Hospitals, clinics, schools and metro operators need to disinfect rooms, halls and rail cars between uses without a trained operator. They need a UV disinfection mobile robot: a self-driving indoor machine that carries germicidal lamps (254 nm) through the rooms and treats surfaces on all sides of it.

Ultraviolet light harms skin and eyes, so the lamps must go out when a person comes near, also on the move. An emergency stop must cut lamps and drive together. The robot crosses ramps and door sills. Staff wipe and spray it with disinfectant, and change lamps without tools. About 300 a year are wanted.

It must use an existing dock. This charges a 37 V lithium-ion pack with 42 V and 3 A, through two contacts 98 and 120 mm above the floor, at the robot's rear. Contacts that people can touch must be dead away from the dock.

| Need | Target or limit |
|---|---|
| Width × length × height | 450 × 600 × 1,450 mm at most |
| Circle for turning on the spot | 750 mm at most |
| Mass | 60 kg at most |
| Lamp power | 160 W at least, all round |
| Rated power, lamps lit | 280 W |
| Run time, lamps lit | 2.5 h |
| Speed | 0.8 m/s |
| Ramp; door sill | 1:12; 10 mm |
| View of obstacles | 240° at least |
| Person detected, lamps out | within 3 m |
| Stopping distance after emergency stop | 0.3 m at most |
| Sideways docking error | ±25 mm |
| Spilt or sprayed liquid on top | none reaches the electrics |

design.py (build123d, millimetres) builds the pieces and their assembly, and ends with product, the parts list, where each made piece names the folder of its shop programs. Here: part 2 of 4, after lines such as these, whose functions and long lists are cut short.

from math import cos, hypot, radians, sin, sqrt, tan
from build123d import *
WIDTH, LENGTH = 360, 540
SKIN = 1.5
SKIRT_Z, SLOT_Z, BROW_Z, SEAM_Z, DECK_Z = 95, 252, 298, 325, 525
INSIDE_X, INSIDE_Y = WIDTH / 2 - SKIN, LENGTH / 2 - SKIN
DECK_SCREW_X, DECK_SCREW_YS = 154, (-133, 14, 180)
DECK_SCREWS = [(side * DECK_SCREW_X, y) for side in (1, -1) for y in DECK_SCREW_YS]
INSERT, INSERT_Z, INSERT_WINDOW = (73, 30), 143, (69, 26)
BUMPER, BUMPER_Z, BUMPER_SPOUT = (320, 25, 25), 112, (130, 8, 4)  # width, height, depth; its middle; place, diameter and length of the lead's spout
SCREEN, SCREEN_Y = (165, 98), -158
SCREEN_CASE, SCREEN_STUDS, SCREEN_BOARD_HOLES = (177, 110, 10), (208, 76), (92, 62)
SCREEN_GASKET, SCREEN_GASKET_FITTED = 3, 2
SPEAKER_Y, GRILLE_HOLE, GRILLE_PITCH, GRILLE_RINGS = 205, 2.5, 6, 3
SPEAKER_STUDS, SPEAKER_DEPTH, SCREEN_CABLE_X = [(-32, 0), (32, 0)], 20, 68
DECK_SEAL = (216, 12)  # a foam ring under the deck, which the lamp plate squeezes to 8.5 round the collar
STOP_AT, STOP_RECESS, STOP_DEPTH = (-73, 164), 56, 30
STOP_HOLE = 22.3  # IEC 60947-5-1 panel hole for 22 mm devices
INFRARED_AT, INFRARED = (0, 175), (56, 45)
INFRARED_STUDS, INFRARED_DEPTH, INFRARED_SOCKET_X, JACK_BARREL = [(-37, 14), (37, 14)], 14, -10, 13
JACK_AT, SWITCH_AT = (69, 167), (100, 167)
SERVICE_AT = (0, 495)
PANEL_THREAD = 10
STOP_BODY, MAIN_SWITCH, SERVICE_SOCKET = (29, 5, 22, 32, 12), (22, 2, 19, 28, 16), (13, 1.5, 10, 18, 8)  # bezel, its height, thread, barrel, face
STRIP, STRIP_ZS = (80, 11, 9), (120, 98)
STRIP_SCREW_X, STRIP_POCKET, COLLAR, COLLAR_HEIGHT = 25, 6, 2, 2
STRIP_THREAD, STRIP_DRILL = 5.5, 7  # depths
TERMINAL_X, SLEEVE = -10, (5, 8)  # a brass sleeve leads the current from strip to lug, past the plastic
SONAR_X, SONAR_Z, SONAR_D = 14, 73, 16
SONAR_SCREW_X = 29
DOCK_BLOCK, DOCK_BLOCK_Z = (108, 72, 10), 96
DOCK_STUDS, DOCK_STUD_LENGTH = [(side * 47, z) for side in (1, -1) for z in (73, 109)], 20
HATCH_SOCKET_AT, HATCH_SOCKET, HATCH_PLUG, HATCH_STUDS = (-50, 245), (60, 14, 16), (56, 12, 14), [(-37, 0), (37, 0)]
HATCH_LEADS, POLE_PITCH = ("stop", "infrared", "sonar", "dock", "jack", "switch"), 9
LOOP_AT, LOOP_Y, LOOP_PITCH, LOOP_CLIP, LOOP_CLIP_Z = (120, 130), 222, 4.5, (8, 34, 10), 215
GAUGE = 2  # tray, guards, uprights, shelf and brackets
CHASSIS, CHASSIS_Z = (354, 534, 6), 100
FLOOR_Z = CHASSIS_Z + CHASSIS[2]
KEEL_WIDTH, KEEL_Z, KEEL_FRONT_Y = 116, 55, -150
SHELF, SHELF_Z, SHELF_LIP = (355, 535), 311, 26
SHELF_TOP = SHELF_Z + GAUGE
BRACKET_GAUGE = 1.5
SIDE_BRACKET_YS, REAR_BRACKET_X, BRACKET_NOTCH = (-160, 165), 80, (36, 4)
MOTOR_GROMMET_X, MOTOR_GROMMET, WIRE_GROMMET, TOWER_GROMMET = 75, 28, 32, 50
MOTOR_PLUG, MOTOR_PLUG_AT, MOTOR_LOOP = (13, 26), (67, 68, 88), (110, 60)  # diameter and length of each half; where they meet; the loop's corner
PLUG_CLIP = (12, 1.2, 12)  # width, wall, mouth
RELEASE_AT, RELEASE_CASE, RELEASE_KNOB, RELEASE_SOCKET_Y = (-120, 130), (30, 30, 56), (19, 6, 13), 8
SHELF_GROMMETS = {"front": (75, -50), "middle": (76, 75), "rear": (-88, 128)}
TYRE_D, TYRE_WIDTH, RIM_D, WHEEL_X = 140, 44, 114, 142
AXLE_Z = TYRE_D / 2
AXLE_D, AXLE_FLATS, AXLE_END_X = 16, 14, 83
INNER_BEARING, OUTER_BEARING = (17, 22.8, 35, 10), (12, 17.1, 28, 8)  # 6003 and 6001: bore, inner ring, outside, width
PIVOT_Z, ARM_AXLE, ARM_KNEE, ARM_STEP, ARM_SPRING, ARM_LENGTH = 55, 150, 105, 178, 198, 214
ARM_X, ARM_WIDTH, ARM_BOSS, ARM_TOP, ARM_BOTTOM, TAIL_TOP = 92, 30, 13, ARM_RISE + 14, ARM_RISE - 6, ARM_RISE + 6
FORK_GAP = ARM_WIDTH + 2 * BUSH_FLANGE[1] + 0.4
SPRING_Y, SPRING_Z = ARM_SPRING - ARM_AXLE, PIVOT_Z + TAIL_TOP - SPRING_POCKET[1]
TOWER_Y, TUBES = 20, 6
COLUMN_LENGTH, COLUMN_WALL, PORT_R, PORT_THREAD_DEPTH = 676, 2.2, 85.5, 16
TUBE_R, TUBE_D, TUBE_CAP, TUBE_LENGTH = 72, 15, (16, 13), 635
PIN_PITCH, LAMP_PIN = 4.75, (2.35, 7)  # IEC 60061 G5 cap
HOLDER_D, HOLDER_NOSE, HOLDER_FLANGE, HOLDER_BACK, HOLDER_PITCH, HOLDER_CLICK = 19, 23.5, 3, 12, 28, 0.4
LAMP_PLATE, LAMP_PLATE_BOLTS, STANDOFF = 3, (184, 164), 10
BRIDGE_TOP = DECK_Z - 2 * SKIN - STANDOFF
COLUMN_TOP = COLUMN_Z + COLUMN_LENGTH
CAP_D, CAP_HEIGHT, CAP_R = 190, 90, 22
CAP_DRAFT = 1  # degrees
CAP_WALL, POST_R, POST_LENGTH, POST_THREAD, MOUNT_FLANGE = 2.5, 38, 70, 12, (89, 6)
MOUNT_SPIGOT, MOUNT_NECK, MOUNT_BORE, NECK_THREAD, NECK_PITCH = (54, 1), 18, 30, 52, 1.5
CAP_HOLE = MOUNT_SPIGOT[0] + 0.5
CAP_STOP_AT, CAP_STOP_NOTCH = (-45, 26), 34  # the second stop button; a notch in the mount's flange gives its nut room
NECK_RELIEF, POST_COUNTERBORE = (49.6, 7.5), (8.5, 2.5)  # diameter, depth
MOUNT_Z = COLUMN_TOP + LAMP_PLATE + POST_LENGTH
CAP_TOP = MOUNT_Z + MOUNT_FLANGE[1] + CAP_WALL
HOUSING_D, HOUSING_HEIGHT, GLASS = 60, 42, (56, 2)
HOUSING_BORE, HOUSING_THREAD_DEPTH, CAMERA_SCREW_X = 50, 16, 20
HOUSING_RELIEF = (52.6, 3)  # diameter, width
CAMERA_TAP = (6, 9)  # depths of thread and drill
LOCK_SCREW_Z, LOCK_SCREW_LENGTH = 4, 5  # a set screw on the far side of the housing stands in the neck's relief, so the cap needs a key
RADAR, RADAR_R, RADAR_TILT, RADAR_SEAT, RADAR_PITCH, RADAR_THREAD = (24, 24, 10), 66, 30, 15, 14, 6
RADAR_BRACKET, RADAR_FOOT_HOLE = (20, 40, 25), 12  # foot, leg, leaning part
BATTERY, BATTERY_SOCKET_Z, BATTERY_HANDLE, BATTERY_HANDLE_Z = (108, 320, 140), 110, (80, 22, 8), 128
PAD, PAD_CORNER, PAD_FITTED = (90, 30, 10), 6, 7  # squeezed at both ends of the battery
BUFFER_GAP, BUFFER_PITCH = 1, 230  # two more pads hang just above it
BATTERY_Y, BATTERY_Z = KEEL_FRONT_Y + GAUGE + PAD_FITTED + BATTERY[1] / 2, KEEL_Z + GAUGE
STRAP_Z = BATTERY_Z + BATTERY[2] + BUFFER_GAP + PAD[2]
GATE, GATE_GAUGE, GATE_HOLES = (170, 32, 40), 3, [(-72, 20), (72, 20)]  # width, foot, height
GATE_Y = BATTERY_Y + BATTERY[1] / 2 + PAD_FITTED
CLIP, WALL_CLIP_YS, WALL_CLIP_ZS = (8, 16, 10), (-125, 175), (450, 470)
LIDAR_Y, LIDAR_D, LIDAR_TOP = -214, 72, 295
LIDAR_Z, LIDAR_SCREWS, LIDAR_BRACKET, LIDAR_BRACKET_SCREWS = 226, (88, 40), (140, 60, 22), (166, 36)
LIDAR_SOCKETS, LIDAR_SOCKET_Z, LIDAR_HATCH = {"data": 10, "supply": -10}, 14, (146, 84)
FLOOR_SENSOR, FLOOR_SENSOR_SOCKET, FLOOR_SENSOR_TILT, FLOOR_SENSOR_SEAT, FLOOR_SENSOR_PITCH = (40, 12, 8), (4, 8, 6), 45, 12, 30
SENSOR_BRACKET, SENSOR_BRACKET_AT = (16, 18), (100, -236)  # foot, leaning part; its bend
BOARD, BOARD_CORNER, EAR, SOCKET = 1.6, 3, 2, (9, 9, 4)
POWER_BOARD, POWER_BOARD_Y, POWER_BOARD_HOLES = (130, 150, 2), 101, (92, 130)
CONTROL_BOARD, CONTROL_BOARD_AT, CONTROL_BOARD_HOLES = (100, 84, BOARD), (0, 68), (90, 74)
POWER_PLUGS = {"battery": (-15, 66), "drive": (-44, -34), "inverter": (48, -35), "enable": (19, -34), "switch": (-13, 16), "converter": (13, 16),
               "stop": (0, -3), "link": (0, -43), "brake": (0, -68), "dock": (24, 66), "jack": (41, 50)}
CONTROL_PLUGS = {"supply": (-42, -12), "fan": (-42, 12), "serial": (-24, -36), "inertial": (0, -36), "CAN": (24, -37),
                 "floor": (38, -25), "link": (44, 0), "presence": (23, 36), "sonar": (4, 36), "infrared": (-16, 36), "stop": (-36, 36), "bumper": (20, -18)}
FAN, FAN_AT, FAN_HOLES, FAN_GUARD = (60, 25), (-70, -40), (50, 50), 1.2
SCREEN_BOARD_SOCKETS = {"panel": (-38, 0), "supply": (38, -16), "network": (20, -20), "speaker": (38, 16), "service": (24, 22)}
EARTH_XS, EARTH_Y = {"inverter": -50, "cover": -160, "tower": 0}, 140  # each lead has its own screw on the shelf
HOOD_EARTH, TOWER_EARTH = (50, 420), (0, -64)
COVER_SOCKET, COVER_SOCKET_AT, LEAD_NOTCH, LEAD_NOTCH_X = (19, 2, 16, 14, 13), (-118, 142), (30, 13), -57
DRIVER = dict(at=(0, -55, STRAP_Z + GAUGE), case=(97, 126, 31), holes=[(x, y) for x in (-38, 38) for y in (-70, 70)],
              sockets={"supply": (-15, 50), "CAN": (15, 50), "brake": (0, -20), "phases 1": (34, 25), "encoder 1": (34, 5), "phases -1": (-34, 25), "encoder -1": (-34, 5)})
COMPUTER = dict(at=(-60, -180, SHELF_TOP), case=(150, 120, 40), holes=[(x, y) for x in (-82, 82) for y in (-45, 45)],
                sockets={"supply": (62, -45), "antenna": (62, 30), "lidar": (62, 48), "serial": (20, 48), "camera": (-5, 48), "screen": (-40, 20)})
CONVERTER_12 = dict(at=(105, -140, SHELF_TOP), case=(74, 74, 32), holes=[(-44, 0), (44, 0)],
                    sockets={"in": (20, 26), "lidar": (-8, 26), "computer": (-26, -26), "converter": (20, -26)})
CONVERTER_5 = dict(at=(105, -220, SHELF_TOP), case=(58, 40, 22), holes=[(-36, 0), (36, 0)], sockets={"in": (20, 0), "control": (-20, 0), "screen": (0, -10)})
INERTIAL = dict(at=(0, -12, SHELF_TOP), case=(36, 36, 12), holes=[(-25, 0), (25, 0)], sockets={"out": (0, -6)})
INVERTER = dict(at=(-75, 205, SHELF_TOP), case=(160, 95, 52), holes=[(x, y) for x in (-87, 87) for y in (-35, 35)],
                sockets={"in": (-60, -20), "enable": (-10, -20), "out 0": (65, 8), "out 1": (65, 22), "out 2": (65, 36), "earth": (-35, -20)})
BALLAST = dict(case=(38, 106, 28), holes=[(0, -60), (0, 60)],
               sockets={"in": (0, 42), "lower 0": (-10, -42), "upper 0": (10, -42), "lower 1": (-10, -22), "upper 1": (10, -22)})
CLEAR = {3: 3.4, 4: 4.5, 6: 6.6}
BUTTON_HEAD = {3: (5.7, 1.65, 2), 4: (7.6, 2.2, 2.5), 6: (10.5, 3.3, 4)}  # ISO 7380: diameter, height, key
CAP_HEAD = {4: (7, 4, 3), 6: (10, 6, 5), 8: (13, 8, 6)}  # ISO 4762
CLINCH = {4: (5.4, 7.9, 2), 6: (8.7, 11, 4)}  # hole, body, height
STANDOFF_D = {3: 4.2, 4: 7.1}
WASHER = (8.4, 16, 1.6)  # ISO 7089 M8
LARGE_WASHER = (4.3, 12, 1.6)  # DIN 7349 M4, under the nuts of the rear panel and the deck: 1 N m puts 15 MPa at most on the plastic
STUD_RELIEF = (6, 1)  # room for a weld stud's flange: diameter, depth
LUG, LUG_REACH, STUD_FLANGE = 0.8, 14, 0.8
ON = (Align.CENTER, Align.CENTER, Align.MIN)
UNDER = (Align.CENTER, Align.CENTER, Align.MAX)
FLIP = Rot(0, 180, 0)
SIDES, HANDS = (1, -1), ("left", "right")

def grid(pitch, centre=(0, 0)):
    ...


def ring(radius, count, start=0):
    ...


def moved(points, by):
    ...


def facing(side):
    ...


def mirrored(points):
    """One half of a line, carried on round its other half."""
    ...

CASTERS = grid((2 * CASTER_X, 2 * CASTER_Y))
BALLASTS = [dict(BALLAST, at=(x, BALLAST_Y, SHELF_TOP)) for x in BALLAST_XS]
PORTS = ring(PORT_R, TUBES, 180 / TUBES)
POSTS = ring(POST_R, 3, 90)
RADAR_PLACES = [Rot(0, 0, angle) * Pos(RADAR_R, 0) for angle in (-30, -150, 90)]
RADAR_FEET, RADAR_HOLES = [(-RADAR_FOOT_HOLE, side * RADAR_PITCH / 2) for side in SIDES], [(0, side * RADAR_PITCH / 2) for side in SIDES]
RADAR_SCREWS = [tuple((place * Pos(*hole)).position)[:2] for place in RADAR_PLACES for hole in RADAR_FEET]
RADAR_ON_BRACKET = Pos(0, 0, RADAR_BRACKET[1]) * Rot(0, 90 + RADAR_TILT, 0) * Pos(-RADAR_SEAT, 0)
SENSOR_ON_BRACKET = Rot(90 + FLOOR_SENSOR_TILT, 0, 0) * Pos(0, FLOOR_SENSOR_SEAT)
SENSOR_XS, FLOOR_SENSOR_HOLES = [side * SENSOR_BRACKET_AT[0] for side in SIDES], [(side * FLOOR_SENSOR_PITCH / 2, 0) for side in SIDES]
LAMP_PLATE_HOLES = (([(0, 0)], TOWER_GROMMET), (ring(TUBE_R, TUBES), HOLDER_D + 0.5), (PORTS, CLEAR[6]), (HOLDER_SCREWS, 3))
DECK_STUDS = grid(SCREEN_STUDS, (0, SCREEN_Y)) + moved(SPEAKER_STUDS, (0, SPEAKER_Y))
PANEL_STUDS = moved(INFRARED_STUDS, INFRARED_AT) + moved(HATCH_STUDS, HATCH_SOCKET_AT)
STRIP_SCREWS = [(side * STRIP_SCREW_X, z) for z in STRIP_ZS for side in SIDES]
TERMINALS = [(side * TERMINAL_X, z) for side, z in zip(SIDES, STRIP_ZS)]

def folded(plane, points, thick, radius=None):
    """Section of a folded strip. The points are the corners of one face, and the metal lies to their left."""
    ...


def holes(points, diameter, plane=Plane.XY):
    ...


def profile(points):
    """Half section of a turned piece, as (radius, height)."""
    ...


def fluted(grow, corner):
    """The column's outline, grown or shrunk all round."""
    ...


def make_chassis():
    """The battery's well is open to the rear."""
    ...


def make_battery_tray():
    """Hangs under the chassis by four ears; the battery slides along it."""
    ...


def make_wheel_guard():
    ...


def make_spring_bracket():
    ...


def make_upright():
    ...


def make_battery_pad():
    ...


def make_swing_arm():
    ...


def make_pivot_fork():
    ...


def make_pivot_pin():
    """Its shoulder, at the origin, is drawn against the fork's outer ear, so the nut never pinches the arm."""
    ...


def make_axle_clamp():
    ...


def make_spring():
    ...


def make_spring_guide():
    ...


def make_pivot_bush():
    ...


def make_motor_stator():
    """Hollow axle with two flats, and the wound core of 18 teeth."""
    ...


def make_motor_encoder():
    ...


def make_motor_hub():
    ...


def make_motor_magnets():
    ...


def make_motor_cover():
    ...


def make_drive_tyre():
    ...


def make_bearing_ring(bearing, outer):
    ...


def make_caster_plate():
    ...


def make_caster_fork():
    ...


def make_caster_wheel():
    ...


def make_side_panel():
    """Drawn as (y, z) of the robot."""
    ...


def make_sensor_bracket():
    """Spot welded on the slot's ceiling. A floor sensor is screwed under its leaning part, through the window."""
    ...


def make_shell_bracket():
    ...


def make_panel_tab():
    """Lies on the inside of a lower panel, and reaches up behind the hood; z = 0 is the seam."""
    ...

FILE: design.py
def make_dock_block():
    """Insulates the charging strips and carries the ultrasonic pair. Drawn as seen from behind, z = 0 against the panel."""
    strips = [(0, z) for z in STRIP_ZS]
    with BuildPart() as block:
        with BuildSketch():
            with Locations((0, DOCK_BLOCK_Z)):
                RectangleRounded(*DOCK_BLOCK[:2], 4)
        extrude(amount=-DOCK_BLOCK[2])
        with BuildSketch():
            with Locations(*strips):
                SlotOverall(STRIP[0] + 2 * COLLAR, STRIP[1] + 2 * COLLAR)
        extrude(amount=COLLAR_HEIGHT)
        with BuildSketch(Plane.XY.offset(COLLAR_HEIGHT)):
            with Locations(*strips):
                SlotOverall(STRIP[0] + 0.2, STRIP[1] + 0.2)
        extrude(amount=-STRIP_POCKET, mode=Mode.SUBTRACT)
        extrude(holes(DOCK_STUDS, STUD_RELIEF[0]), amount=-STUD_RELIEF[1], mode=Mode.SUBTRACT)
        for points, diameter in ((DOCK_STUDS, CLEAR[4]), (TERMINALS, 6), (STRIP_SCREWS, CLEAR[3]),
                                 ([(side * SONAR_X, SONAR_Z) for side in SIDES], SONAR_D + 0.5), ([(side * SONAR_SCREW_X, SONAR_Z) for side in SIDES], 3)):
            extrude(holes(points, diameter), amount=-DOCK_BLOCK[2], mode=Mode.SUBTRACT)
    return block.part


def make_charging_strip():
    with BuildPart() as strip:
        with BuildSketch():
            SlotOverall(*STRIP[:2])
        extrude(amount=STRIP[2])
        chamfer(strip.edges().group_by(Axis.Z)[-1], 1)
        screws = [(x, 0) for x in (-STRIP_SCREW_X, TERMINAL_X, STRIP_SCREW_X)]
        extrude(holes(screws, 3), amount=STRIP_THREAD, mode=Mode.SUBTRACT)
        extrude(holes(screws, 2.5), amount=STRIP_DRILL, mode=Mode.SUBTRACT)
    return strip.part


def make_screen_bracket():
    """Presses the screen against its gasket; its feet lie under the deck, on z = 0."""
    leg, drop, toe = SCREEN_CASE[0] / 2 + 1, SCREEN_CASE[2] + SCREEN_GASKET_FITTED, SCREEN_STUDS[0] / 2 + 8
    with BuildPart() as bracket:
        extrude(folded(Plane.XZ, mirrored([(toe, 0), (leg, 0), (leg, -drop)]), SKIN), amount=SCREEN[1] / 2, both=True)
        for points, diameter in ((grid(SCREEN_STUDS), STUD_RELIEF[0]), (grid(SCREEN_BOARD_HOLES), STANDOFF_D[3]), ([(side * SCREEN_CABLE_X, 0) for side in SIDES], 22)):
            extrude(holes(points, diameter), amount=-drop - SKIN, mode=Mode.SUBTRACT)
    return bracket.part


def make_screen_gasket():
    with BuildPart() as gasket:
        with BuildSketch():
            RectangleRounded(*SCREEN_CASE[:2], 3)
            RectangleRounded(SCREEN[0] + 1, SCREEN[1] + 1, 2.5, mode=Mode.SUBTRACT)
        extrude(amount=SCREEN_GASKET)
    return gasket.part


# ---------------------------------------------------------------- tower

def column_section():
    """One hollow with six screw ports, which are open toward it."""
    with BuildSketch() as hollow:
        add(fluted(-COLUMN_WALL, 1))
        with PolarLocations(PORT_R + 5, TUBES, start_angle=180 / TUBES):
            SlotCenterToCenter(10, 11, mode=Mode.SUBTRACT)
        with Locations(*PORTS):
            Circle(2.5)
        with PolarLocations(PORT_R - 4, TUBES, start_angle=180 / TUBES):
            Rectangle(8, 2.2)
    with BuildSketch() as section:
        add(fluted(0, 1))
        add(hollow.sketch, mode=Mode.SUBTRACT)
    return section.sketch


def make_column():
    with BuildPart() as column:
        extrude(column_section(), amount=COLUMN_LENGTH, dir=(0, 0, 1))
        for z in (0, COLUMN_LENGTH - PORT_THREAD_DEPTH):
            extrude(holes(PORTS, 6, Plane.XY.offset(z)), amount=PORT_THREAD_DEPTH, mode=Mode.SUBTRACT)
    return column.part


def make_lower_lamp_plate():
    """Carries the column, and on its side rails the six standoffs of the deck."""
    posts = moved(DECK_SCREWS, (0, -TOWER_Y))
    front, rear, rail = posts[0][1] - 12, posts[-1][1] + 12, 34
    with BuildPart() as plate:
        with BuildSketch() as plan:
            Rectangle(2 * DECK_SCREW_X, DECK_SEAL[0] + 2)
            with Locations(*((side * (DECK_SCREW_X + 7 - rail / 2), (front + rear) / 2) for side in SIDES)):
                Rectangle(rail, rear - front)
            fillet(plan.vertices(), 8)
        extrude(amount=LAMP_PLATE)
        for points, diameter in (*LAMP_PLATE_HOLES, (grid(LAMP_PLATE_BOLTS), CLEAR[6]), (posts, STANDOFF_D[4])):
            extrude(holes(points, diameter), amount=LAMP_PLATE, mode=Mode.SUBTRACT)
    return plate.part


def make_upper_lamp_plate():
    """Its rim centres the cap; the notches let the cooling air out."""
    radius = CAP_D / 2 - CAP_WALL - 0.7
    with BuildPart() as plate:
        Cylinder(radius, LAMP_PLATE, align=ON)
        for points, diameter in (*LAMP_PLATE_HOLES, (POSTS, CLEAR[4]), (RADAR_SCREWS, 3), ([TOWER_EARTH], CLINCH[4][0]), (ring(radius + 6, TUBES), 26)):
            extrude(holes(points, diameter), amount=LAMP_PLATE, mode=Mode.SUBTRACT)
    return plate.part


def make_radar_bracket():
    """The radar lies on the outside of its leaning part, and looks toward +x and down."""
    (foot, leg, lean), tilt = RADAR_BRACKET, radians(RADAR_TILT)
    with BuildPart() as bracket:
        extrude(folded(Plane.XZ, [(-foot, 0), (0, 0), (0, leg), (lean * sin(tilt), leg + lean * cos(tilt))], SKIN), amount=RADAR[1] / 2, both=True)
        extrude(holes(RADAR_FEET, CLEAR[3]), amount=SKIN, mode=Mode.SUBTRACT)
        extrude(holes(RADAR_HOLES, CLEAR[3], Plane(RADAR_ON_BRACKET)), amount=-SKIN, mode=Mode.SUBTRACT)
    return bracket.part


def cap_form(inset):
    """The cap's outside as a solid, or its hollow."""
    radius, lean = CAP_D / 2 - inset, (CAP_HEIGHT - inset) * tan(radians(CAP_DRAFT))
    with BuildPart() as form:
        revolve(profile([(0, -CAP_HEIGHT), (radius, -CAP_HEIGHT), (radius - lean, -inset), (0, -inset)]), Axis.Z)
        fillet(form.edges().filter_by(GeomType.CIRCLE).sort_by(Axis.Z)[-1], CAP_R - inset)
    return form.part


def make_cap():
    """Of plastic: it insulates the lamp wiring under it, and the presence radars look through it."""
    with BuildPart() as cap:
        add(cap_form(0))
        add(cap_form(CAP_WALL), mode=Mode.SUBTRACT)
        Hole(CAP_HOLE / 2)
        extrude(holes([CAP_STOP_AT], STOP_HOLE), amount=-CAP_WALL, mode=Mode.SUBTRACT)
    return cap.part


def make_camera_mount():
    """The cap lies on its flange, at z = 0, and the camera housing screws onto its neck."""
    (flange_d, flange), (spigot_d, spigot), (relief_d, relief), neck = MOUNT_FLANGE, MOUNT_SPIGOT, NECK_RELIEF, NECK_THREAD / 2
    with BuildPart() as mount:
        revolve(profile([(MOUNT_BORE / 2, -flange), (flange_d / 2, -flange), (flange_d / 2, 0), (spigot_d / 2, 0), (spigot_d / 2, spigot), (relief_d / 2, spigot), (relief_d / 2, spigot + relief),
                         (neck, spigot + relief), (neck, MOUNT_NECK - 1), (neck - 1, MOUNT_NECK), (MOUNT_BORE / 2, MOUNT_NECK)]), Axis.Z)
        with Locations(*POSTS):
            CounterBoreHole(CLEAR[4] / 2, POST_COUNTERBORE[0] / 2, POST_COUNTERBORE[1])
        extrude(holes([CAP_STOP_AT], CAP_STOP_NOTCH), amount=-flange, mode=Mode.SUBTRACT)
        with Locations(*((side * CAMERA_SCREW_X, 0, MOUNT_NECK) for side in SIDES)):
            Hole(1.5, CAMERA_TAP[0])
            Hole(1.25, CAMERA_TAP[1])
    return mount.part


def make_camera_housing():
    with BuildPart() as housing:
        Cylinder(HOUSING_D / 2, HOUSING_HEIGHT, align=ON)
        chamfer(housing.edges().sort_by(Axis.Z)[-1], 0.5)
        Hole(HOUSING_BORE / 2)
        Hole(NECK_THREAD / 2, HOUSING_THREAD_DEPTH)
        with Locations((0, 0, HOUSING_THREAD_DEPTH)):
            Cylinder(HOUSING_RELIEF[0] / 2, HOUSING_RELIEF[1], align=ON, mode=Mode.SUBTRACT)
        with Locations((0, 0, HOUSING_HEIGHT)):
            Hole(GLASS[0] / 2 + 0.1, GLASS[1])
        extrude(holes([(0, LOCK_SCREW_Z)], 3, Plane.YZ), amount=-HOUSING_D, mode=Mode.SUBTRACT)
    return housing.part


def make_camera_glass():
    with BuildPart() as glass:
        Cylinder(GLASS[0] / 2, GLASS[1], align=UNDER)
    return glass.part


def make_camera():
    with BuildPart() as camera:
        Cylinder(23.5, 3, align=ON)
        Box(26, 26, 12, align=ON)
        Cylinder(7, 23, align=ON)
        with Locations(*((side * CAMERA_SCREW_X, 0) for side in SIDES)):
            Hole(CLEAR[3] / 2)
    return camera.part


def make_radar():
    """It looks toward +z. Its two sockets pass the supply, the CAN bus and the loop of contacts on to the next."""
    with BuildPart() as radar:
        Box(*RADAR, align=ON)
        with Locations(*((0, side * (RADAR[1] + SOCKET[2]) / 2, RADAR[2] / 2) for side in SIDES)):
            Box(SOCKET[0], SOCKET[2], SOCKET[1])
        extrude(holes(RADAR_HOLES, 3), amount=RADAR_THREAD, mode=Mode.SUBTRACT)
    return radar.part


def make_camera_post():
    with BuildPart() as post:
        with BuildSketch():
            RegularPolygon(3.5, 6, major_radius=False)
        extrude(amount=POST_LENGTH)
        with Locations(FLIP, Pos(0, 0, POST_LENGTH)):
            Hole(2, POST_THREAD)
    return post.part


def make_uv_tube():
    with BuildPart() as tube:
        Cylinder(TUBE_D / 2, TUBE_LENGTH - 2 * TUBE_CAP[1], align=ON)
    return tube.part


def make_tube_end():
    with BuildPart() as end:
        Cylinder(TUBE_CAP[0] / 2, TUBE_CAP[1], align=ON)
        with GridLocations(0, PIN_PITCH, 1, 2):
            Cylinder(LAMP_PIN[0] / 2, LAMP_PIN[1], align=UNDER)
    return end.part


def make_lamp_holder():
    """The tube's pins slide in through the slot, which looks toward +x, and a quarter turn clicks them into the notches of the spring contacts.
    Its face is sprung, which takes up the tube's length; it is drawn as fitted."""
    depth, reach = LAMP_PIN[1] + 0.5, (PIN_PITCH + LAMP_PIN[0]) / 2
    with BuildPart() as holder:
        Cylinder(HOLDER_D / 2, HOLDER_NOSE, align=ON)
        Cylinder(HOLDER_D / 2, HOLDER_BACK, align=UNDER)
        with BuildSketch():
            SlotCenterToCenter(HOLDER_PITCH, 9, rotation=90)
            with GridLocations(0, HOLDER_PITCH, 1, 2):
                Circle(CLEAR[3] / 2, mode=Mode.SUBTRACT)
        extrude(amount=-HOLDER_FLANGE)
        with Locations((0, 0, HOLDER_NOSE)):
            Hole(reach - HOLDER_CLICK, depth)
            with GridLocations(0, PIN_PITCH, 1, 2):
                Hole(LAMP_PIN[0] / 2 + 0.02, depth)
            with Locations((-reach - 0.1, 0)):
                Box(HOLDER_D, LAMP_PIN[0] + 0.45, depth, align=(Align.MIN, Align.CENTER, Align.MAX), mode=Mode.SUBTRACT)
    return holder.part


# ---------------------------------------------------------------- bought electrics

def make_unit(unit):
    """A cased unit on a base plate with fixing holes, its keyed sockets on top."""
    length, width, height = unit["case"]
    reach = [max(size, 2 * max(abs(hole[k]) for hole in unit["holes"]) + 10) for k, size in enumerate((length, width))]
    with BuildPart() as case:
        with BuildSketch():
            RectangleRounded(length, width, 3)
        extrude(amount=height)
        with BuildSketch():
            RectangleRounded(*reach, 3)
            with Locations(*unit["holes"]):
                Circle(5 / 2, mode=Mode.SUBTRACT)
        extrude(amount=EAR)
        with Locations(*((x, y, height) for x, y in unit["sockets"].values())):
            Box(*SOCKET, align=ON)
    return case.part


def make_board(size, hole_pitch):
    with BuildPart() as board:
        with BuildSketch():
            RectangleRounded(*size[:2], BOARD_CORNER)
            with Locations(*grid(hole_pitch)):
                Circle(3.2 / 2, mode=Mode.SUBTRACT)
        extrude(amount=size[2])
    return board.part


def make_power_board():
    return make_board(POWER_BOARD, POWER_BOARD_HOLES)


def make_control_board():
    return make_board(CONTROL_BOARD, CONTROL_BOARD_HOLES)


def make_screen_board():
    with BuildPart() as board:
        add(make_board((SCREEN_BOARD_HOLES[0] + 8, SCREEN_BOARD_HOLES[1] + 8, BOARD), SCREEN_BOARD_HOLES))
        with Locations((0, 0, BOARD)):
            Box(24, 24, 6, align=ON)
            with Locations(*SCREEN_BOARD_SOCKETS.values()):
                Box(*SOCKET, align=ON)
    return board.part


def make_screen():
    """Its glass lies flush with the deck, at z = 0."""
    with BuildPart() as screen:
        with BuildSketch():
            RectangleRounded(*SCREEN, 2)
        extrude(amount=-SKIN - SCREEN_GASKET_FITTED)
        with Locations((0, 0, -SKIN - SCREEN_GASKET_FITTED)):
            Box(*SCREEN_CASE, align=UNDER)
    return screen.part


def make_speaker():
    with BuildPart() as speaker:
        with BuildSketch():
            Circle(25)
            SlotCenterToCenter(2 * SPEAKER_STUDS[1][0], 12)
            with Locations(*SPEAKER_STUDS):
                Circle(STUD_RELIEF[0] / 2, mode=Mode.SUBTRACT)
        extrude(amount=EAR)
        Cone(24, 14, 12, align=ON)
        Cylinder(14, SPEAKER_DEPTH, align=ON)
        Cone(22, 6, 8, align=ON, mode=Mode.SUBTRACT)
    return speaker.part


def make_battery():
    with BuildPart() as battery:
        Box(*BATTERY, align=ON)
        fillet(battery.edges(), 4)
        with Locations((POWER_PLUGS["battery"][0], BATTERY[1] / 2, BATTERY_SOCKET_Z)):
            Box(18, 2 * SOCKET[2], 10)
        with BuildSketch(Plane.XY.offset(BATTERY_HANDLE_Z)):
            with Locations((0, BATTERY[1] / 2)):
                RectangleRounded(BATTERY_HANDLE[0], 2 * BATTERY_HANDLE[1], 10)
                RectangleRounded(BATTERY_HANDLE[0] - 10, 2 * BATTERY_HANDLE[1] - 10, 5, mode=Mode.SUBTRACT)
        extrude(amount=BATTERY_HANDLE[2] / 2, both=True)
    return battery.part


def make_lidar():
    with BuildPart() as lidar:
        Cylinder(LIDAR_D / 2, LIDAR_TOP - LIDAR_Z, align=ON)
        fillet(lidar.edges().sort_by(Axis.Z)[-1], 3)
        with BuildSketch():
            RectangleRounded(LIDAR_SCREWS[0] + 12, LIDAR_SCREWS[1] + 12, 6)
            with Locations(*grid(LIDAR_SCREWS)):
                Circle(CLEAR[4] / 2, mode=Mode.SUBTRACT)
        extrude(amount=EAR)
        with Locations(*((x, LIDAR_D / 2, LIDAR_SOCKET_Z) for x in LIDAR_SOCKETS.values())):
            Box(SOCKET[0], 2 * SOCKET[2], SOCKET[1])
    return lidar.part


def make_floor_sensor():
    """It looks toward +z. Its two sockets pass the supply and the CAN bus on to the next."""
    (length, _, depth), (reach, *socket_face) = FLOOR_SENSOR, FLOOR_SENSOR_SOCKET
    with BuildPart() as sensor:
        Box(*FLOOR_SENSOR, align=ON)
        with Locations(*FLOOR_SENSOR_HOLES):
            Hole(CLEAR[3] / 2)
        with Locations((0, 0, depth)):
            Hole(4, 0.5)
        with Locations(*((side * (length + reach) / 2, 0, depth / 2) for side in SIDES)):
            Box(reach, *socket_face)
    return sensor.part


def make_fan():
    size, height = FAN
    with BuildPart() as fan:
        with BuildSketch():
            RectangleRounded(size, size, 4)
            Circle(size / 2 - 2, mode=Mode.SUBTRACT)
            Circle(13)
            with Locations(*grid(FAN_HOLES)):
                Circle(CLEAR[4] / 2, mode=Mode.SUBTRACT)
        extrude(amount=height)
        Box(size, 3, 2, align=ON)
        Box(3, size, 2, align=ON)
        with Locations((0, 0, height / 2)), PolarLocations(19, 7):
            Box(15, 1, 16, rotation=(40, 0, 0))
    return fan.part


def make_fan_guard():
    with BuildPart() as guard:
        with BuildSketch():
            for radius in range(FAN[0] // 2 - 1, 0, -6):
                Circle(radius)
                Circle(radius - FAN_GUARD, mode=Mode.SUBTRACT)
            for turn in (45, -45):
                Rectangle(hypot(*FAN_HOLES), FAN_GUARD, rotation=turn)
            with Locations(*grid(FAN_HOLES)):
                Circle(4)
                Circle(CLEAR[4] / 2, mode=Mode.SUBTRACT)
        extrude(amount=FAN_GUARD)
    return guard.part


def make_bumper():
    """A rubber edge with contacts inside. Its back lies on z = 0, and its lead leaves by a spout through the nose."""
    spout_x, spout_d, spout = BUMPER_SPOUT
    with BuildPart() as bumper:
        Box(*BUMPER, align=ON)
        fillet(bumper.edges().group_by(Axis.Z)[-1], 8)
        with Locations((spout_x, 0)):
            Cylinder(spout_d / 2, spout, align=UNDER)
    return bumper.part


def make_antenna():
    with BuildPart() as antenna:
        Box(50, 14, 1, align=UNDER)
    return antenna.part


def make_infrared_receiver():
    """Its dark window lies flush in the panel; z = 0 is the panel's inner face."""
    with BuildPart() as receiver:
        Box(*INFRARED, SKIN, align=ON)
        Box(INFRARED[0] + 4, INFRARED[1] + 4, INFRARED_DEPTH, align=UNDER)
        with Locations((INFRARED_SOCKET_X, 0, -INFRARED_DEPTH)):
            Box(*SOCKET, align=UNDER)
        with BuildSketch():
            with Locations((0, INFRARED_STUDS[0][1])):
                SlotCenterToCenter(2 * INFRARED_STUDS[1][0], 12)
            with Locations(*INFRARED_STUDS):
                Circle(STUD_RELIEF[0] / 2, mode=Mode.SUBTRACT)
        extrude(amount=-EAR)
    return receiver.part


def make_sonar():
    with BuildPart() as sonar:
        Box(2 * SONAR_SCREW_X + 8, 20, BOARD, align=UNDER)
        with GridLocations(2 * SONAR_SCREW_X, 0, 2, 1):
            Hole(CLEAR[3] / 2)
        with GridLocations(2 * SONAR_X, 0, 2, 1):
            Cylinder(SONAR_D / 2, DOCK_BLOCK[2] + SKIN + 1, align=ON)
        with Locations((0, 0, DOCK_BLOCK[2] + SKIN + 1)), GridLocations(2 * SONAR_X, 0, 2, 1):
            Hole(SONAR_D / 2 - 1.5, 1.5)
        with Locations((0, 0, -BOARD)):
            Box(*SOCKET, align=UNDER)
    return sonar.part


def make_panel_part(bezel, height, thread, barrel, face):
    """A round switch or socket that a nut draws against a panel; z = 0 is the panel's face."""
    with BuildPart() as part:
        Cylinder(bezel / 2, height, align=ON)
        Cylinder(thread / 2, PANEL_THREAD, align=UNDER)
        Cylinder(thread / 2 - 1, barrel, align=UNDER)
        with Locations((0, 0, height)):
            Hole(face / 2, 0.6)
    return part.part


def make_stop_button():
    with BuildPart() as button:
        Cylinder(6, 10, align=ON)
        with Locations((0, 0, 8)):
            Cylinder(16, 11, align=ON)
        fillet(button.edges().sort_by(Axis.Z)[-1], 5)
    return button.part


def make_release_switch():
    """Its case stands on the chassis, at z = 0, and its knob hangs below."""
    with BuildPart() as switch:
        Box(*RELEASE_CASE, align=ON)
        Cylinder(STOP_BODY[2] / 2, PANEL_THREAD, align=UNDER)
        with Locations((0, 0, -PANEL_THREAD)):
            Box(*RELEASE_KNOB, align=UNDER)
        with Locations(*((0, side * RELEASE_SOCKET_Y, RELEASE_CASE[2]) for side in SIDES)):
            Box(*SOCKET, align=ON)
    return switch.part


def make_hatch_socket():
    """Its ears lie against the panel, on z = 0."""
    with BuildPart() as housing:
        Box(*HATCH_SOCKET, align=UNDER)
        with BuildSketch():
            SlotCenterToCenter(2 * HATCH_STUDS[1][0], HATCH_SOCKET[1])
            with Locations(*HATCH_STUDS):
                Circle(STUD_RELIEF[0] / 2, mode=Mode.SUBTRACT)
        extrude(amount=-EAR)
    return housing.part


def make_hatch_plug():
    with BuildPart() as plug:
        Box(*HATCH_PLUG, align=UNDER)
        with Locations((0, HATCH_PLUG[1] / 2)):  # its latch
            Box(10, 3, HATCH_PLUG[2] - 2, align=(Align.CENTER, Align.MIN, Align.MAX))
    return plug.part


def make_motor_plug():
    """Either half of the pair; they meet on z = 0."""
    with BuildPart() as plug:
        Cylinder(MOTOR_PLUG[0] / 2, MOTOR_PLUG[1], align=ON)
        chamfer(plug.edges().filter_by(GeomType.CIRCLE), 1)
    return plug.part


def make_jack():
    with BuildPart() as jack:
        Cylinder(5, 2, align=ON)
        Cylinder(4, 8, align=UNDER)
        Cylinder(3.25, JACK_BARREL, align=UNDER)
        with Locations((0, 0, 2)):
            Hole(2.8, 10)
            Cylinder(1, 10, align=UNDER)
    return jack.part


# ---------------------------------------------------------------- standard parts

def make_button_screw(size, length):
    head, height, key = BUTTON_HEAD[size]
    with BuildPart() as screw:
        revolve(profile([(0, -length), (0.4 * size, -length), (size / 2, 0.1 * size - length), (size / 2, 0), (head / 2, 0), (head / 2, 0.15 * height),
                         (0.45 * head, 0.45 * height), (0.33 * head, 0.8 * height), (0.22 * head, height), (0, height)]), Axis.Z)
        with BuildSketch(Plane.XY.offset(height)):
            RegularPolygon(key / 2, 6, major_radius=False)
        extrude(amount=-0.6 * height, mode=Mode.SUBTRACT)
    return screw.part


def make_cap_screw(size, length):
    head, height, key = CAP_HEAD[size]
    with BuildPart() as screw:
        Cylinder(head / 2, height, align=ON)
        Cylinder(size / 2, length, align=UNDER)
        chamfer([screw.edges().sort_by(Axis.Z)[k] for k in (0, -1)], 0.08 * size)
        with BuildSketch(Plane.XY.offset(height)):
            RegularPolygon(key / 2, 6, major_radius=False)
        extrude(amount=-0.55 * height, mode=Mode.SUBTRACT)
    return screw.part


def make_set_screw(size, length):
    with BuildPart() as screw:
        Cylinder(size / 2, length, align=UNDER)
        chamfer(screw.edges().sort_by(Axis.Z)[0], size / 6)
        with BuildSketch():
            RegularPolygon(size / 4, 6, major_radius=False)
        extrude(amount=-0.4 * length, mode=Mode.SUBTRACT)
    return screw.part


def make_nut(size, flats, height, collar=0):
    with BuildPart() as nut:
        with BuildSketch():
            RegularPolygon(flats / 2, 6, major_radius=False)
        extrude(amount=height)
        if collar:
            Cylinder(0.44 * flats, height + collar, align=ON)
        Hole(size / 2)
    return nut.part


def make_clinch_nut(size):
    shank, body, height = CLINCH[size]
    with BuildPart() as nut:
        Cylinder(body / 2, height, align=ON)
        Cylinder(shank / 2, 0.9, align=UNDER)
        Hole(size / 2)
    return nut.part


def make_standoff(size):
    with BuildPart() as standoff:
        Cylinder(STANDOFF_D[size] / 2, STANDOFF, align=ON)
        Hole(size / 2)
    return standoff.part


def make_weld_stud(length):
    with BuildPart() as stud:
        Cylinder(2.75, STUD_FLANGE, align=ON)
        Cylinder(2, length, align=ON)
    return stud.part


def make_washer(bore, outside, thick):
    with BuildPart() as washer:
        Cylinder(outside / 2, thick, align=ON)
        Hole(bore / 2)
    return washer.part


def make_ring_lug(size=3):
    with BuildPart() as lug:
        Cylinder(size, LUG, align=ON)
        Box(4, LUG_REACH, LUG, align=(Align.CENTER, Align.MIN, Align.MIN))
        with Locations((0, LUG_REACH)):
            Box(4, 6, 4, align=(Align.CENTER, Align.MAX, Align.MIN))
        Hole(size / 2 + 0.15)
    return lug.part


def make_sleeve():
    with BuildPart() as sleeve:
        Cylinder(SLEEVE[0] / 2, SLEEVE[1], align=ON)
        Hole(3.2 / 2)
    return sleeve.part


def make_cable_clip(size):
    with BuildPart() as clip:
        Box(*size)
        with BuildSketch():
            SlotOverall(size[1] - 6, 4.2, rotation=90)
        extrude(amount=size[2], both=True, mode=Mode.SUBTRACT)
    return clip.part


def make_plug_clip():
    """Hangs under the chassis, open downward."""
    (width, wall, mouth), radius, rise = PLUG_CLIP, MOTOR_PLUG[0] / 2, CHASSIS_Z - MOTOR_PLUG_AT[2]
    with BuildPart() as clip:
        with BuildSketch(Plane.XZ):
            Circle(radius + wall)
            Rectangle(4, rise, align=(Align.CENTER, Align.MIN))
            with Locations((0, rise)):
                Rectangle(2 * (radius + wall), 2, align=(Align.CENTER, Align.MAX))
            Circle(radius, mode=Mode.SUBTRACT)
            Rectangle(mouth, 2 * radius, align=(Align.CENTER, Align.MAX), mode=Mode.SUBTRACT)
        extrude(amount=width / 2, both=True)
    return clip.part


def make_dowel():
    with BuildPart() as dowel:
        Cylinder(2, 10, align=ON)
        chamfer(dowel.edges().filter_by(GeomType.CIRCLE), 0.4)
    return dowel.part


def make_bump_pad():
    with BuildPart() as pad:
        Cone(6.7, 8, 5, align=UNDER)
    return pad.part


def make_grommet(hole, sheet):
    groove, lip, bore = hole / 2, hole / 2 + 1, hole / 2 - 2
    with BuildPart() as grommet:
        revolve(profile([(bore, -1.5), (lip, -1.5), (lip, 0), (groove, 0), (groove, sheet), (lip, sheet), (lip, sheet + 1.5), (bore, sheet + 1.5)]), Axis.Z)
    return grommet.part


# ---------------------------------------------------------------- where things stand

def at(points, z, turn=Location()):
    return [Pos(x, y, z) * turn for x, y in points]


REAR = Plane((0, LENGTH / 2, 0), (-1, 0, 0), (0, 1, 0)).location
FRONT = Plane((0, -LENGTH / 2, INSERT_Z), (1, 0, 0), (0, -1, 0)).location
TOWER = Pos(0, TOWER_Y)
PIVOTS = [Pos(side * ARM_X, -ARM_AXLE, PIVOT_Z) for side in SIDES]
PINS = [pivot * Rot(0, 90 * side, 0) * Pos(0, 0, FORK_GAP / 2) for pivot, side in zip(PIVOTS, SIDES)]
HUBS = [Pos(side * WHEEL_X, 0, AXLE_Z) * Rot(0, 90 * side, 0) for side in SIDES]
SPRINGS = [(side * ARM_X, SPRING_Y) for side in SIDES]
SWIVELS = [Pos(x, y) * Rot(0, 0, 180 * (y > 0)) for x, y in CASTERS]

BRACKETS = [*(Pos(side * INSIDE_X, y, FLOOR_Z) * facing(side) for side in SIDES for y in SIDE_BRACKET_YS),
            *(Pos(side * REAR_BRACKET_X, INSIDE_Y, CHASSIS_Z - BRACKET_GAUGE) * Rot(0, 0, 90) for side in SIDES)]
PADS = [Pos(0, KEEL_FRONT_Y + GAUGE, (KEEL_Z + CHASSIS_Z) / 2) * Rot(-90, 0, 0), Pos(0, GATE_Y, FLOOR_Z + GATE[2] - PAD[1] / 2 - 2) * Rot(90, 0, 0),
        *(Pos(0, BATTERY_Y + side * BUFFER_PITCH / 2, STRAP_Z) * FLIP for side in SIDES)]
BLOCK_BACK, UNDER_DECK = -SKIN - DOCK_BLOCK[2], DECK_Z - SKIN
SCREEN_BACK = UNDER_DECK - SCREEN_GASKET_FITTED - SCREEN_CASE[2]
PLATE_TOP, NECK_TOP = COLUMN_TOP + LAMP_PLATE, MOUNT_Z + MOUNT_FLANGE[1] + MOUNT_NECK
TUBE_Z = BRIDGE_TOP + HOLDER_NOSE
POWER_BOARD_Z, CONTROL_BOARD_Z, SCREEN_BOARD_Z = STRAP_Z + STANDOFF, SHELF_Z + STANDOFF, SCREEN_BACK - STANDOFF
POWER_POSTS, CONTROL_POSTS, SCREEN_POSTS = grid(POWER_BOARD_HOLES, (0, POWER_BOARD_Y)), grid(CONTROL_BOARD_HOLES, CONTROL_BOARD_AT), grid(SCREEN_BOARD_HOLES, (0, SCREEN_Y))
DRIVER_SCREWS, CLIP_X = moved(DRIVER["holes"], DRIVER["at"]), (KEEL_WIDTH + CLIP[0]) / 2
STRIP_BACK = COLLAR_HEIGHT - STRIP_POCKET - SKIN
STRIP_LUGS = [REAR * place for place in at(TERMINALS, STRIP_BACK - SLEEVE[1], FLIP)]
SHELF_LUGS = {name: Pos(x, EARTH_Y, SHELF_TOP) * Rot(0, 0, 180) for name, x in EARTH_XS.items()}
EARTH_STUD = REAR * Pos(*HOOD_EARTH, -SKIN) * Rot(180, 0, 0)
HOOD_LUG = EARTH_STUD * Pos(0, 0, STUD_FLANGE)
WALL_X, WALL_Y = CLIP[0] / 2 - INSIDE_X, INSIDE_Y - 6
WALL_CLIPS = [Pos(WALL_X, y, z) * Rot(90, 0, 0) for y in WALL_CLIP_YS for z in WALL_CLIP_ZS]
TOWER_LUG = TOWER * Pos(*TOWER_EARTH, PLATE_TOP)
RADAR_BRACKETS = [TOWER * place * Pos(0, 0, PLATE_TOP) for place in RADAR_PLACES]
RADARS = [place * RADAR_ON_BRACKET for place in RADAR_BRACKETS]
SENSOR_BRACKETS = [Pos(x, SENSOR_BRACKET_AT[1], BROW_Z + SKIN) for x in SENSOR_XS]
FLOOR_SENSORS = [place * SENSOR_ON_BRACKET for place in SENSOR_BRACKETS]
MOTOR_PLUGS = [Pos(side * MOTOR_PLUG_AT[0], *MOTOR_PLUG_AT[1:]) for side in SIDES]
HATCH = REAR * Pos(*HATCH_SOCKET_AT, -SKIN)
REAR_WASHERS = [REAR * place for place in at(DOCK_STUDS, BLOCK_BACK, FLIP) + at(PANEL_STUDS, -SKIN - EAR, FLIP)]
DECK_WASHERS = at(DECK_STUDS[:4], UNDER_DECK - SKIN, FLIP) + at(DECK_STUDS[4:], UNDER_DECK - EAR, FLIP)


# ---------------------------------------------------------------- harness

BEND = 3.5  # radius, in diameters of the cable


def run(d, way, body="frame"):
    """Points of a cable. After its first point, a number is a height to go to, a pair a place in plan, and a triple a point."""
    corners = [Vector(*way[0])]
    for step in way[1:]:
        x, y, z = corners[-1]
        corners.append(Vector(x, y, step) if isinstance(step, (int, float)) else Vector(*step, z) if len(step) == 2 else Vector(*step))
    headings = [(b - a).normalized() for a, b in zip(corners, corners[1:])]
    points = [(corners[0], headings[0])]
    for corner, before, after in zip(corners[1:], headings, headings[1:]):
        lead = BEND * d * tan(radians(before.get_angle(after) / 2))
        points += [(corner - before * lead, before), (corner + after * lead, after)]
    return [[body, [round(c, 2) for c in point], [round(c, 3) for c in heading]] for point, heading in [*points, (corners[-1], headings[-1])]]


def cable(d, *way, finish="black rubber"):
    return {"d": d, "finish": finish, "through": run(d, way)}


def onto(point):
    """The last two steps to a socket that looks up or down."""
    return point[:2], point


def socket(unit, name):
    return *moved([unit["sockets"][name]], unit["at"])[0], unit["at"][2] + unit["case"][2] + SOCKET[2]


def power(name, dx=0):
    return *moved([POWER_PLUGS[name]], (dx, POWER_BOARD_Y))[0], POWER_BOARD_Z + POWER_BOARD[2]


def control(name):
    return *moved([CONTROL_PLUGS[name]], CONTROL_BOARD_AT)[0], CONTROL_BOARD_Z + BOARD


def display(name):
    return tuple((Pos(0, SCREEN_Y, SCREEN_BOARD_Z) * FLIP * Pos(*SCREEN_BOARD_SOCKETS[name], BOARD + SOCKET[2])).position)


def from_radar(k, side):
    return [tuple((RADARS[k] * Pos(0, side * (RADAR[1] / 2 + SOCKET[2] + ahead), RADAR[2] / 2)).position) for ahead in (0, 19)]


def floor_sensor(k, side):
    return tuple((FLOOR_SENSORS[k] * Pos(side * (FLOOR_SENSOR[0] / 2 + FLOOR_SENSOR_SOCKET[0]), 0, FLOOR_SENSOR[2] / 2)).position)


def release(side):
    return RELEASE_AT[0], RELEASE_AT[1] + side * RELEASE_SOCKET_Y, FLOOR_Z + RELEASE_CASE[2] + SOCKET[2]


def pole(name):
    return (HATCH_LEADS.index(name) - (len(HATCH_LEADS) - 1) / 2) * POLE_PITCH


def hatch_socket(name, dx=0):
    """The panel's own leads come up into it from below."""
    return tuple((HATCH * Pos(pole(name) + dx, -HATCH_SOCKET[1] / 2, -HATCH_SOCKET[2] / 2)).position)


def hatch_lead(d, name, *onward):
    """From the hatch's plug down through the service loop, and up through a clip on the side panel."""
    start, y = tuple((HATCH * Pos(pole(name), 0, -HATCH_SOCKET[2] - HATCH_PLUG[2])).position), LOOP_Y - LOOP_PITCH * HATCH_LEADS.index(name)
    return cable(d, start, (start[0], y), (LOOP_AT[0], y), LOOP_AT[1], (-WALL_X, y), *onward)


def cover_socket(name, below):
    """Its face looks down, into the bay behind the rear panel."""
    spot = dict(zip(("network", "supply", "earth"), moved(ring(3.5, 3), COVER_SOCKET_AT)))[name]
    return *spot, SHELF_Z - COVER_SOCKET[1] + 0.6 if below else SHELF_Z + COVER_SOCKET[3]


def cover_lead(d, name, lane, y, drop):
    """From the screen board along the hood's walls, clear of the bridge and the lamp plate, and down through the shelf's notch."""
    return cable(d, display(name), WALL_CLIP_ZS[0] + lane, (WALL_X, y), (WALL_X, WALL_Y), (LEAD_NOTCH_X - 4 + 1.2 * lane, WALL_Y), drop, *onto(cover_socket(name, True)))


def grommet(name, dx=0, dy=0):
    return moved([SHELF_GROMMETS[name]], (dx, dy))[0]


def from_rear(place, depth, clear):
    """The first two steps from the back of a part in a rear panel."""
    x, y, z = (REAR * Pos(*place, depth)).position
    return (x, y, z), (x, y - clear)


def from_lug(lug, clear):
    return [tuple((lug * Pos(0, LUG_REACH + ahead, 2)).position) for ahead in (0, clear)]


def from_lidar(name, clear):
    x, y = LIDAR_SOCKETS[name], LIDAR_Y + LIDAR_D / 2 + SOCKET[2]
    return (x, y, LIDAR_Z + LIDAR_SOCKET_Z), (x, y + clear)


def motor_tail(d, hand, side, lane):
    """The motor's own lead: out of the hollow axle, and round a loop, which is the slack for the wheel's travel, into its plug."""
    (plug_x, plug_y, plug_z), (loop_y, loop_z) = MOTOR_PLUG_AT, MOTOR_LOOP
    x = side * (plug_x + lane)
    on_arm = run(d, [(side * AXLE_END_X, lane, AXLE_Z), (x, lane), (x, 18)], f"{hand} arm")
    on_frame = run(d, [(x, loop_y - 20, loop_z), (x, loop_y), plug_z, (x, plug_y + MOTOR_PLUG[1])])
    return {"d": d, "finish": "black rubber", "through": on_arm + on_frame}


def motor_lead(d, side, name, lane, height):
    """From the motor's socket up through the chassis; a clip grips it below the driver."""
    (plug_x, plug_y, plug_z), y = MOTOR_PLUG_AT, -1.25 * lane
    start = (side * (plug_x + lane), plug_y - MOTOR_PLUG[1], plug_z)
    return cable(d, start, (start[0] + side * 4, y), 120, (side * CLIP_X, y, 180), height, *onto(socket(DRIVER, f"{name} {side}")))


def lamp_leads():
    """Each ballast feeds two tubes. The leads of their upper ends run inside the column."""
    tubes, lanes = moved(ring(TUBE_R, TUBES), (0, TOWER_Y)), moved(ring(18, TUBES), (0, TOWER_Y))
    for n, k in enumerate((3, 2, 1, 5, 4, 0)):
        unit, height = BALLASTS[n // 2], 422 + 10 * n
        yield cable(3, socket(unit, f"lower {n % 2}"), height, *onto((*tubes[k], BRIDGE_TOP - HOLDER_BACK)), finish="white rubber")
        yield cable(3, socket(unit, f"upper {n % 2}"), height + 5, lanes[k], PLATE_TOP + 32, *onto((*tubes[k], PLATE_TOP + HOLDER_BACK)), finish="white rubber")


def harness():
    battery = (POWER_PLUGS["battery"][0], BATTERY_Y + BATTERY[1] / 2 + SOCKET[2], BATTERY_Z + BATTERY_SOCKET_Z)
    fan, antenna = (FAN_AT[0], FAN_AT[1] + FAN[0] / 2, SHELF_TOP + FAN[1] / 2), (0, 1 - LENGTH / 2, INSERT_Z)
    tower, speaker_z, service_z = from_lug(TOWER_LUG, 12), WALL_CLIP_ZS[1] + 2.5, WALL_CLIP_ZS[1] - 2.5
    motor_leads = (("phases", 4, -2, 268), ("encoder", 3.5, 2, 260))
    return {
        "battery": cable(7, battery, (battery[0], 217), 262, *onto(power("battery")), finish="red rubber"),
        "drive": cable(6, power("drive"), 272, *onto(socket(DRIVER, "supply")), finish="red rubber"),
        "brake": cable(6, socket(DRIVER, "brake"), 282, (-80, -30), 200, (-80, 112), *onto(release(-1))),
        "brake release": cable(6, power("brake"), 258, (-72, 40), 210, (-72, 125), *onto(release(1))),
        "inverter": cable(5, power("inverter"), 282, (power("inverter")[0], 128), grommet("rear"), 395, *onto(socket(INVERTER, "in")), finish="red rubber"),
        "inverter enable": cable(2.5, power("enable"), 276, grommet("rear", 7, -6), 404, *onto(socket(INVERTER, "enable"))),
        "converter": cable(4, power("converter"), 290, (52, 20), grommet("front", -7), 378, *onto(socket(CONVERTER_12, "in"))),
        "panel switch": cable(4, *from_rear(SWITCH_AT, -MAIN_SWITCH[3], 16), 223, (-60, 260), *onto(hatch_socket("switch"))),
        "panel stop": cable(4, *from_rear(STOP_AT, -SKIN - STOP_DEPTH - STOP_BODY[3], 18), 210, *onto(hatch_socket("stop"))),
        "panel jack": cable(4, *from_rear(JACK_AT, -JACK_BARREL, 16), 217, (-30, 260), *onto(hatch_socket("jack"))),
        "strip plus": cable(2.5, *from_lug(STRIP_LUGS[0], 10), (22, 228), 206, *onto(hatch_socket("dock", -2)), finish="red rubber"),
        "strip minus": cable(2.5, *from_lug(STRIP_LUGS[1], 12), (-10, 232), 211, (10, 258), *onto(hatch_socket("dock", 2))),
        "panel sonar": cable(3, *from_rear((0, SONAR_Z), BLOCK_BACK - BOARD - SOCKET[2], 12), 218, *onto(hatch_socket("sonar"))),
        "panel infrared": cable(3, *from_rear((INFRARED_SOCKET_X, INFRARED_AT[1]), -SKIN - INFRARED_DEPTH - SOCKET[2], 12), 200, *onto(hatch_socket("infrared"))),
        "switch": hatch_lead(4, "switch", 256, *onto(power("switch"))),
        "jack": hatch_lead(4, "jack", 262, *onto(power("jack"))),
        "dock": hatch_lead(4, "dock", 268, *onto(power("dock"))),
        "sonar": hatch_lead(3, "sonar", 288, (82, 130), grommet("middle", 6, 5), 355, *onto(control("sonar"))),
        "infrared": hatch_lead(3, "infrared", 293, (74, 130), grommet("middle", -2, 8), 349, *onto(control("infrared"))),
        "stop": hatch_lead(4, "stop", 298, *onto(power("stop"))),
        "link": cable(5, power("link"), 264, (52, 42), grommet("middle", 4, -1), 344, *onto(control("link"))),
        "CAN": cable(3, socket(DRIVER, "CAN"), 274, grommet("middle", 3, -7), 350, *onto(control("CAN"))),
        **{f"{hand} {name} tail": motor_tail(d, hand, side, lane) for hand, side in zip(HANDS, SIDES) for name, d, lane, _ in motor_leads},
        **{f"{hand} {name}": motor_lead(d, side, name, lane, height) for hand, side in zip(HANDS, SIDES) for name, d, lane, height in motor_leads},
        "floor": cable(3, floor_sensor(0, 1), (158, floor_sensor(0, 1)[1]), (158, -170), grommet("front", 0, 1), 344, *onto(control("floor"))),
        "floor loop": cable(3, floor_sensor(0, -1), floor_sensor(1, 1)),
        "bumper": cable(3, (BUMPER_SPOUT[0], BUMPER_SPOUT[2] - LENGTH / 2, BUMPER_Z), (BUMPER_SPOUT[0], -252), 190, grommet("front", -3, 10), 334, *onto(control("bumper"))),
        "cap stop": cable(3.5, control("stop"), 404, (-8, TOWER_Y + 7), PLATE_TOP + 24, *onto((CAP_STOP_AT[0], TOWER_Y + CAP_STOP_AT[1], CAP_TOP - STOP_BODY[3]))),
        "lidar supply": cable(3, *from_lidar("supply", 44), (77, -130), grommet("front", 2, -7), 366, *onto(socket(CONVERTER_12, "lidar"))),
        "lidar data": cable(4, *from_lidar("data", 34), (83, -140), grommet("front", 8), 390, *onto(socket(COMPUTER, "lidar"))),
        "antenna": cable(1.5, antenna, (0, -255), 200, (80, -255), grommet("front", 5, 8), 398, *onto(socket(COMPUTER, "antenna"))),
        "computer supply": cable(4, socket(CONVERTER_12, "computer"), 376, *onto(socket(COMPUTER, "supply"))),
        "5 V converter": cable(4, socket(CONVERTER_12, "converter"), 368, *onto(socket(CONVERTER_5, "in"))),
        "control supply": cable(3, socket(CONVERTER_5, "control"), 405, *onto(control("supply"))),
        "screen supply": cable(3, socket(CONVERTER_5, "screen"), 430, (-112, -100), *onto(cover_socket("supply", False))),
        "network": cable(4, socket(COMPUTER, "screen"), 420, *onto(cover_socket("network", False))),
        "cover supply": cover_lead(3, "supply", 2.5, -175, 268),
        "cover network": cover_lead(4, "network", -2.5, -185, 276),
        "panel": cable(3, (SCREEN_CABLE_X, SCREEN_Y, SCREEN_BACK), 480, *onto(display("panel"))),
        "speaker": cable(2.5, display("speaker"), speaker_z, (WALL_X, -165), (WALL_X, SPEAKER_Y), *onto((0, SPEAKER_Y, UNDER_DECK - SPEAKER_DEPTH))),
        "service": cable(3, *from_rear(SERVICE_AT, -SERVICE_SOCKET[3], 20), service_z, (WALL_X, 232), (WALL_X, -160), *onto(display("service"))),
        "serial": cable(3, control("serial"), 380, *onto(socket(COMPUTER, "serial"))),
        "inertial": cable(3, control("inertial"), 345, *onto(socket(INERTIAL, "out"))),
        "fan": cable(2.5, fan, (fan[0], fan[1] + 15), 350, *onto(control("fan"))),
        "camera": cable(4, socket(COMPUTER, "camera"), 413, *onto((0, TOWER_Y, NECK_TOP))),
        "presence": cable(3.5, control("presence"), 386, (8, TOWER_Y + 7), from_radar(0, 1)[0][2], *from_radar(0, 1)[::-1]),
        **{f"presence loop {k}": cable(3.5, *from_radar(k, -1), *from_radar(k + 1, 1)[::-1]) for k in (0, 1)},
        "inverter earth": cable(2.5, *from_lug(SHELF_LUGS["inverter"], 11), 382, *onto(socket(INVERTER, "earth")), finish="green rubber"),
        "socket earth": cable(2.5, *from_lug(SHELF_LUGS["cover"], 11), 350, (EARTH_XS["cover"], EARTH_Y), *onto(cover_socket("earth", False)), finish="green rubber"),
        "cover earth": cable(2.5, from_lug(HOOD_LUG, 0)[0], 260, *onto(cover_socket("earth", True)), finish="green rubber"),
        "tower earth": cable(2.5, *from_lug(SHELF_LUGS["tower"], 11), 395, (-8, TOWER_Y - 5), PLATE_TOP + 22, *onto(tower[1]), tower[0], finish="green rubber"),
        **{f"ballast {k}": cable(5, socket(INVERTER, f"out {k}"), 392 + 8 * k, *onto(socket(unit, "in")), finish="white rubber") for k, unit in enumerate(BALLASTS)},
        **{f"lamp lead {k}": lead for k, lead in enumerate(lamp_leads())},
    }


# ---------------------------------------------------------------- helpers for the product's lists

def each(piece, count, first=1):
    return [f"{piece}-{k}" for k in range(first, first + count)]


def put(copies, way=None, travel=20):
    step = {"put": [copies] if isinstance(copies, str) else copies}
    return {**step, "from": way, "travel": travel} if way else step


def fitted(name, steps, way, travel):
    """A group that is built aside, and then put in."""
    return [{"group": name, "steps": steps}, put("@" + name, way, travel)]


def along(place, distance):
    """A move along the z axis of that place."""
    return [round(c, 3) for c in Plane(place).z_dir * distance]


def joined(copies, to, how):
    return [[copy, to, how] for copy in copies]


def made(name, material, finish, **more):
    return {name: {"folder": name.lower().replace(" ", "_"), "material": material, "finish": finish, **more}}


def bought(name, what, finish, material, grams, **more):
    return {name: {"bought": what, "finish": finish, "material": material, "grams": grams, **more}}


def thread(male, size, pitch, start, end):
    return {"male": male, "d": size, "pitch": pitch, "from": [0, 0, start], "to": [0, 0, end]}


if __name__ == "__main__":
    guard, spring_bracket, upright, pad = make_wheel_guard(), make_spring_bracket(), make_upright(), make_battery_pad()
    arm, fork, pin, clamp, bush = make_swing_arm(), make_pivot_fork(), make_pivot_pin(), make_axle_clamp(), make_pivot_bush()
    spring, guide, dowel, bump_pad = make_spring(), make_spring_guide(), make_dowel(), make_bump_pad()
    stator, encoder, hub, magnets, cover, tyre = make_motor_stator(), make_motor_encoder(), make_motor_hub(), make_motor_magnets(), make_motor_cover(), make_drive_tyre()
    inboard_inner, inboard_outer = (make_bearing_ring(INNER_BEARING, outer) for outer in (False, True))
    outboard_inner, outboard_outer = (make_bearing_ring(OUTER_BEARING, outer) for outer in (False, True))
    caster_plate, caster_fork, caster_wheel = make_caster_plate(), make_caster_fork(), make_caster_wheel()
    side_panel, tab, bracket, strip = make_side_panel(), make_panel_tab(), make_shell_bracket(), make_charging_strip()
    tube, tube_end, holder, post, presence_radar = make_uv_tube(), make_tube_end(), make_lamp_holder(), make_camera_post(), make_radar()
    ballast, lug, earth_lug, sleeve, clip = make_unit(BALLAST), make_ring_lug(), make_ring_lug(4), make_sleeve(), make_cable_clip(CLIP)
    radar_bracket, sensor_bracket, floor_unit, motor_plug, plug_clip = make_radar_bracket(), make_sensor_bracket(), make_floor_sensor(), make_motor_plug(), make_plug_clip()
    m3x6, m3x8, m3x10, m3x12 = (make_button_screw(3, length) for length in (6, 8, 10, 12))
    m4x6, m4x8, m4x10, m4x12 = (make_button_screw(4, length) for length in (6, 8, 10, 12))
    m6x10, m6x12 = (make_button_screw(6, length) for length in (10, 12))
    m4x30, m6x16, m6x20, m8x110 = make_cap_screw(4, 30), make_cap_screw(6, 16), make_cap_screw(6, 20), make_cap_screw(8, 110)
    nut_4, nut_8, nut_22 = make_nut(4, 7, 3.2, 1.8), make_nut(8, 13, 6.8, 2.4), make_nut(STOP_BODY[2], 27, 4)
    washer_4, washer_8 = make_washer(*LARGE_WASHER), make_washer(*WASHER)
    clinch_4, clinch_6, standoff_3, standoff_4 = make_clinch_nut(4), make_clinch_nut(6), make_standoff(3), make_standoff(4)
    short_stud, long_stud = make_weld_stud(10), make_weld_stud(DOCK_STUD_LENGTH)
    motor_grommet, shelf_grommet, tower_grommet = make_grommet(MOTOR_GROMMET, CHASSIS[2]), make_grommet(WIRE_GROMMET, GAUGE), make_grommet(TOWER_GROMMET, LAMP_PLATE)
    stop_switch, stop_button = make_panel_part(*STOP_BODY), make_stop_button()
    stops = [REAR * Pos(*STOP_AT, -SKIN - STOP_DEPTH), TOWER * Pos(*CAP_STOP_AT, CAP_TOP)]

    assembly = Compound(children=[
        Pos(0, 0, CHASSIS_Z) * make_chassis(),  # Chassis-1
        Pos(0, 0, KEEL_Z) * make_battery_tray(),  # Battery tray-1
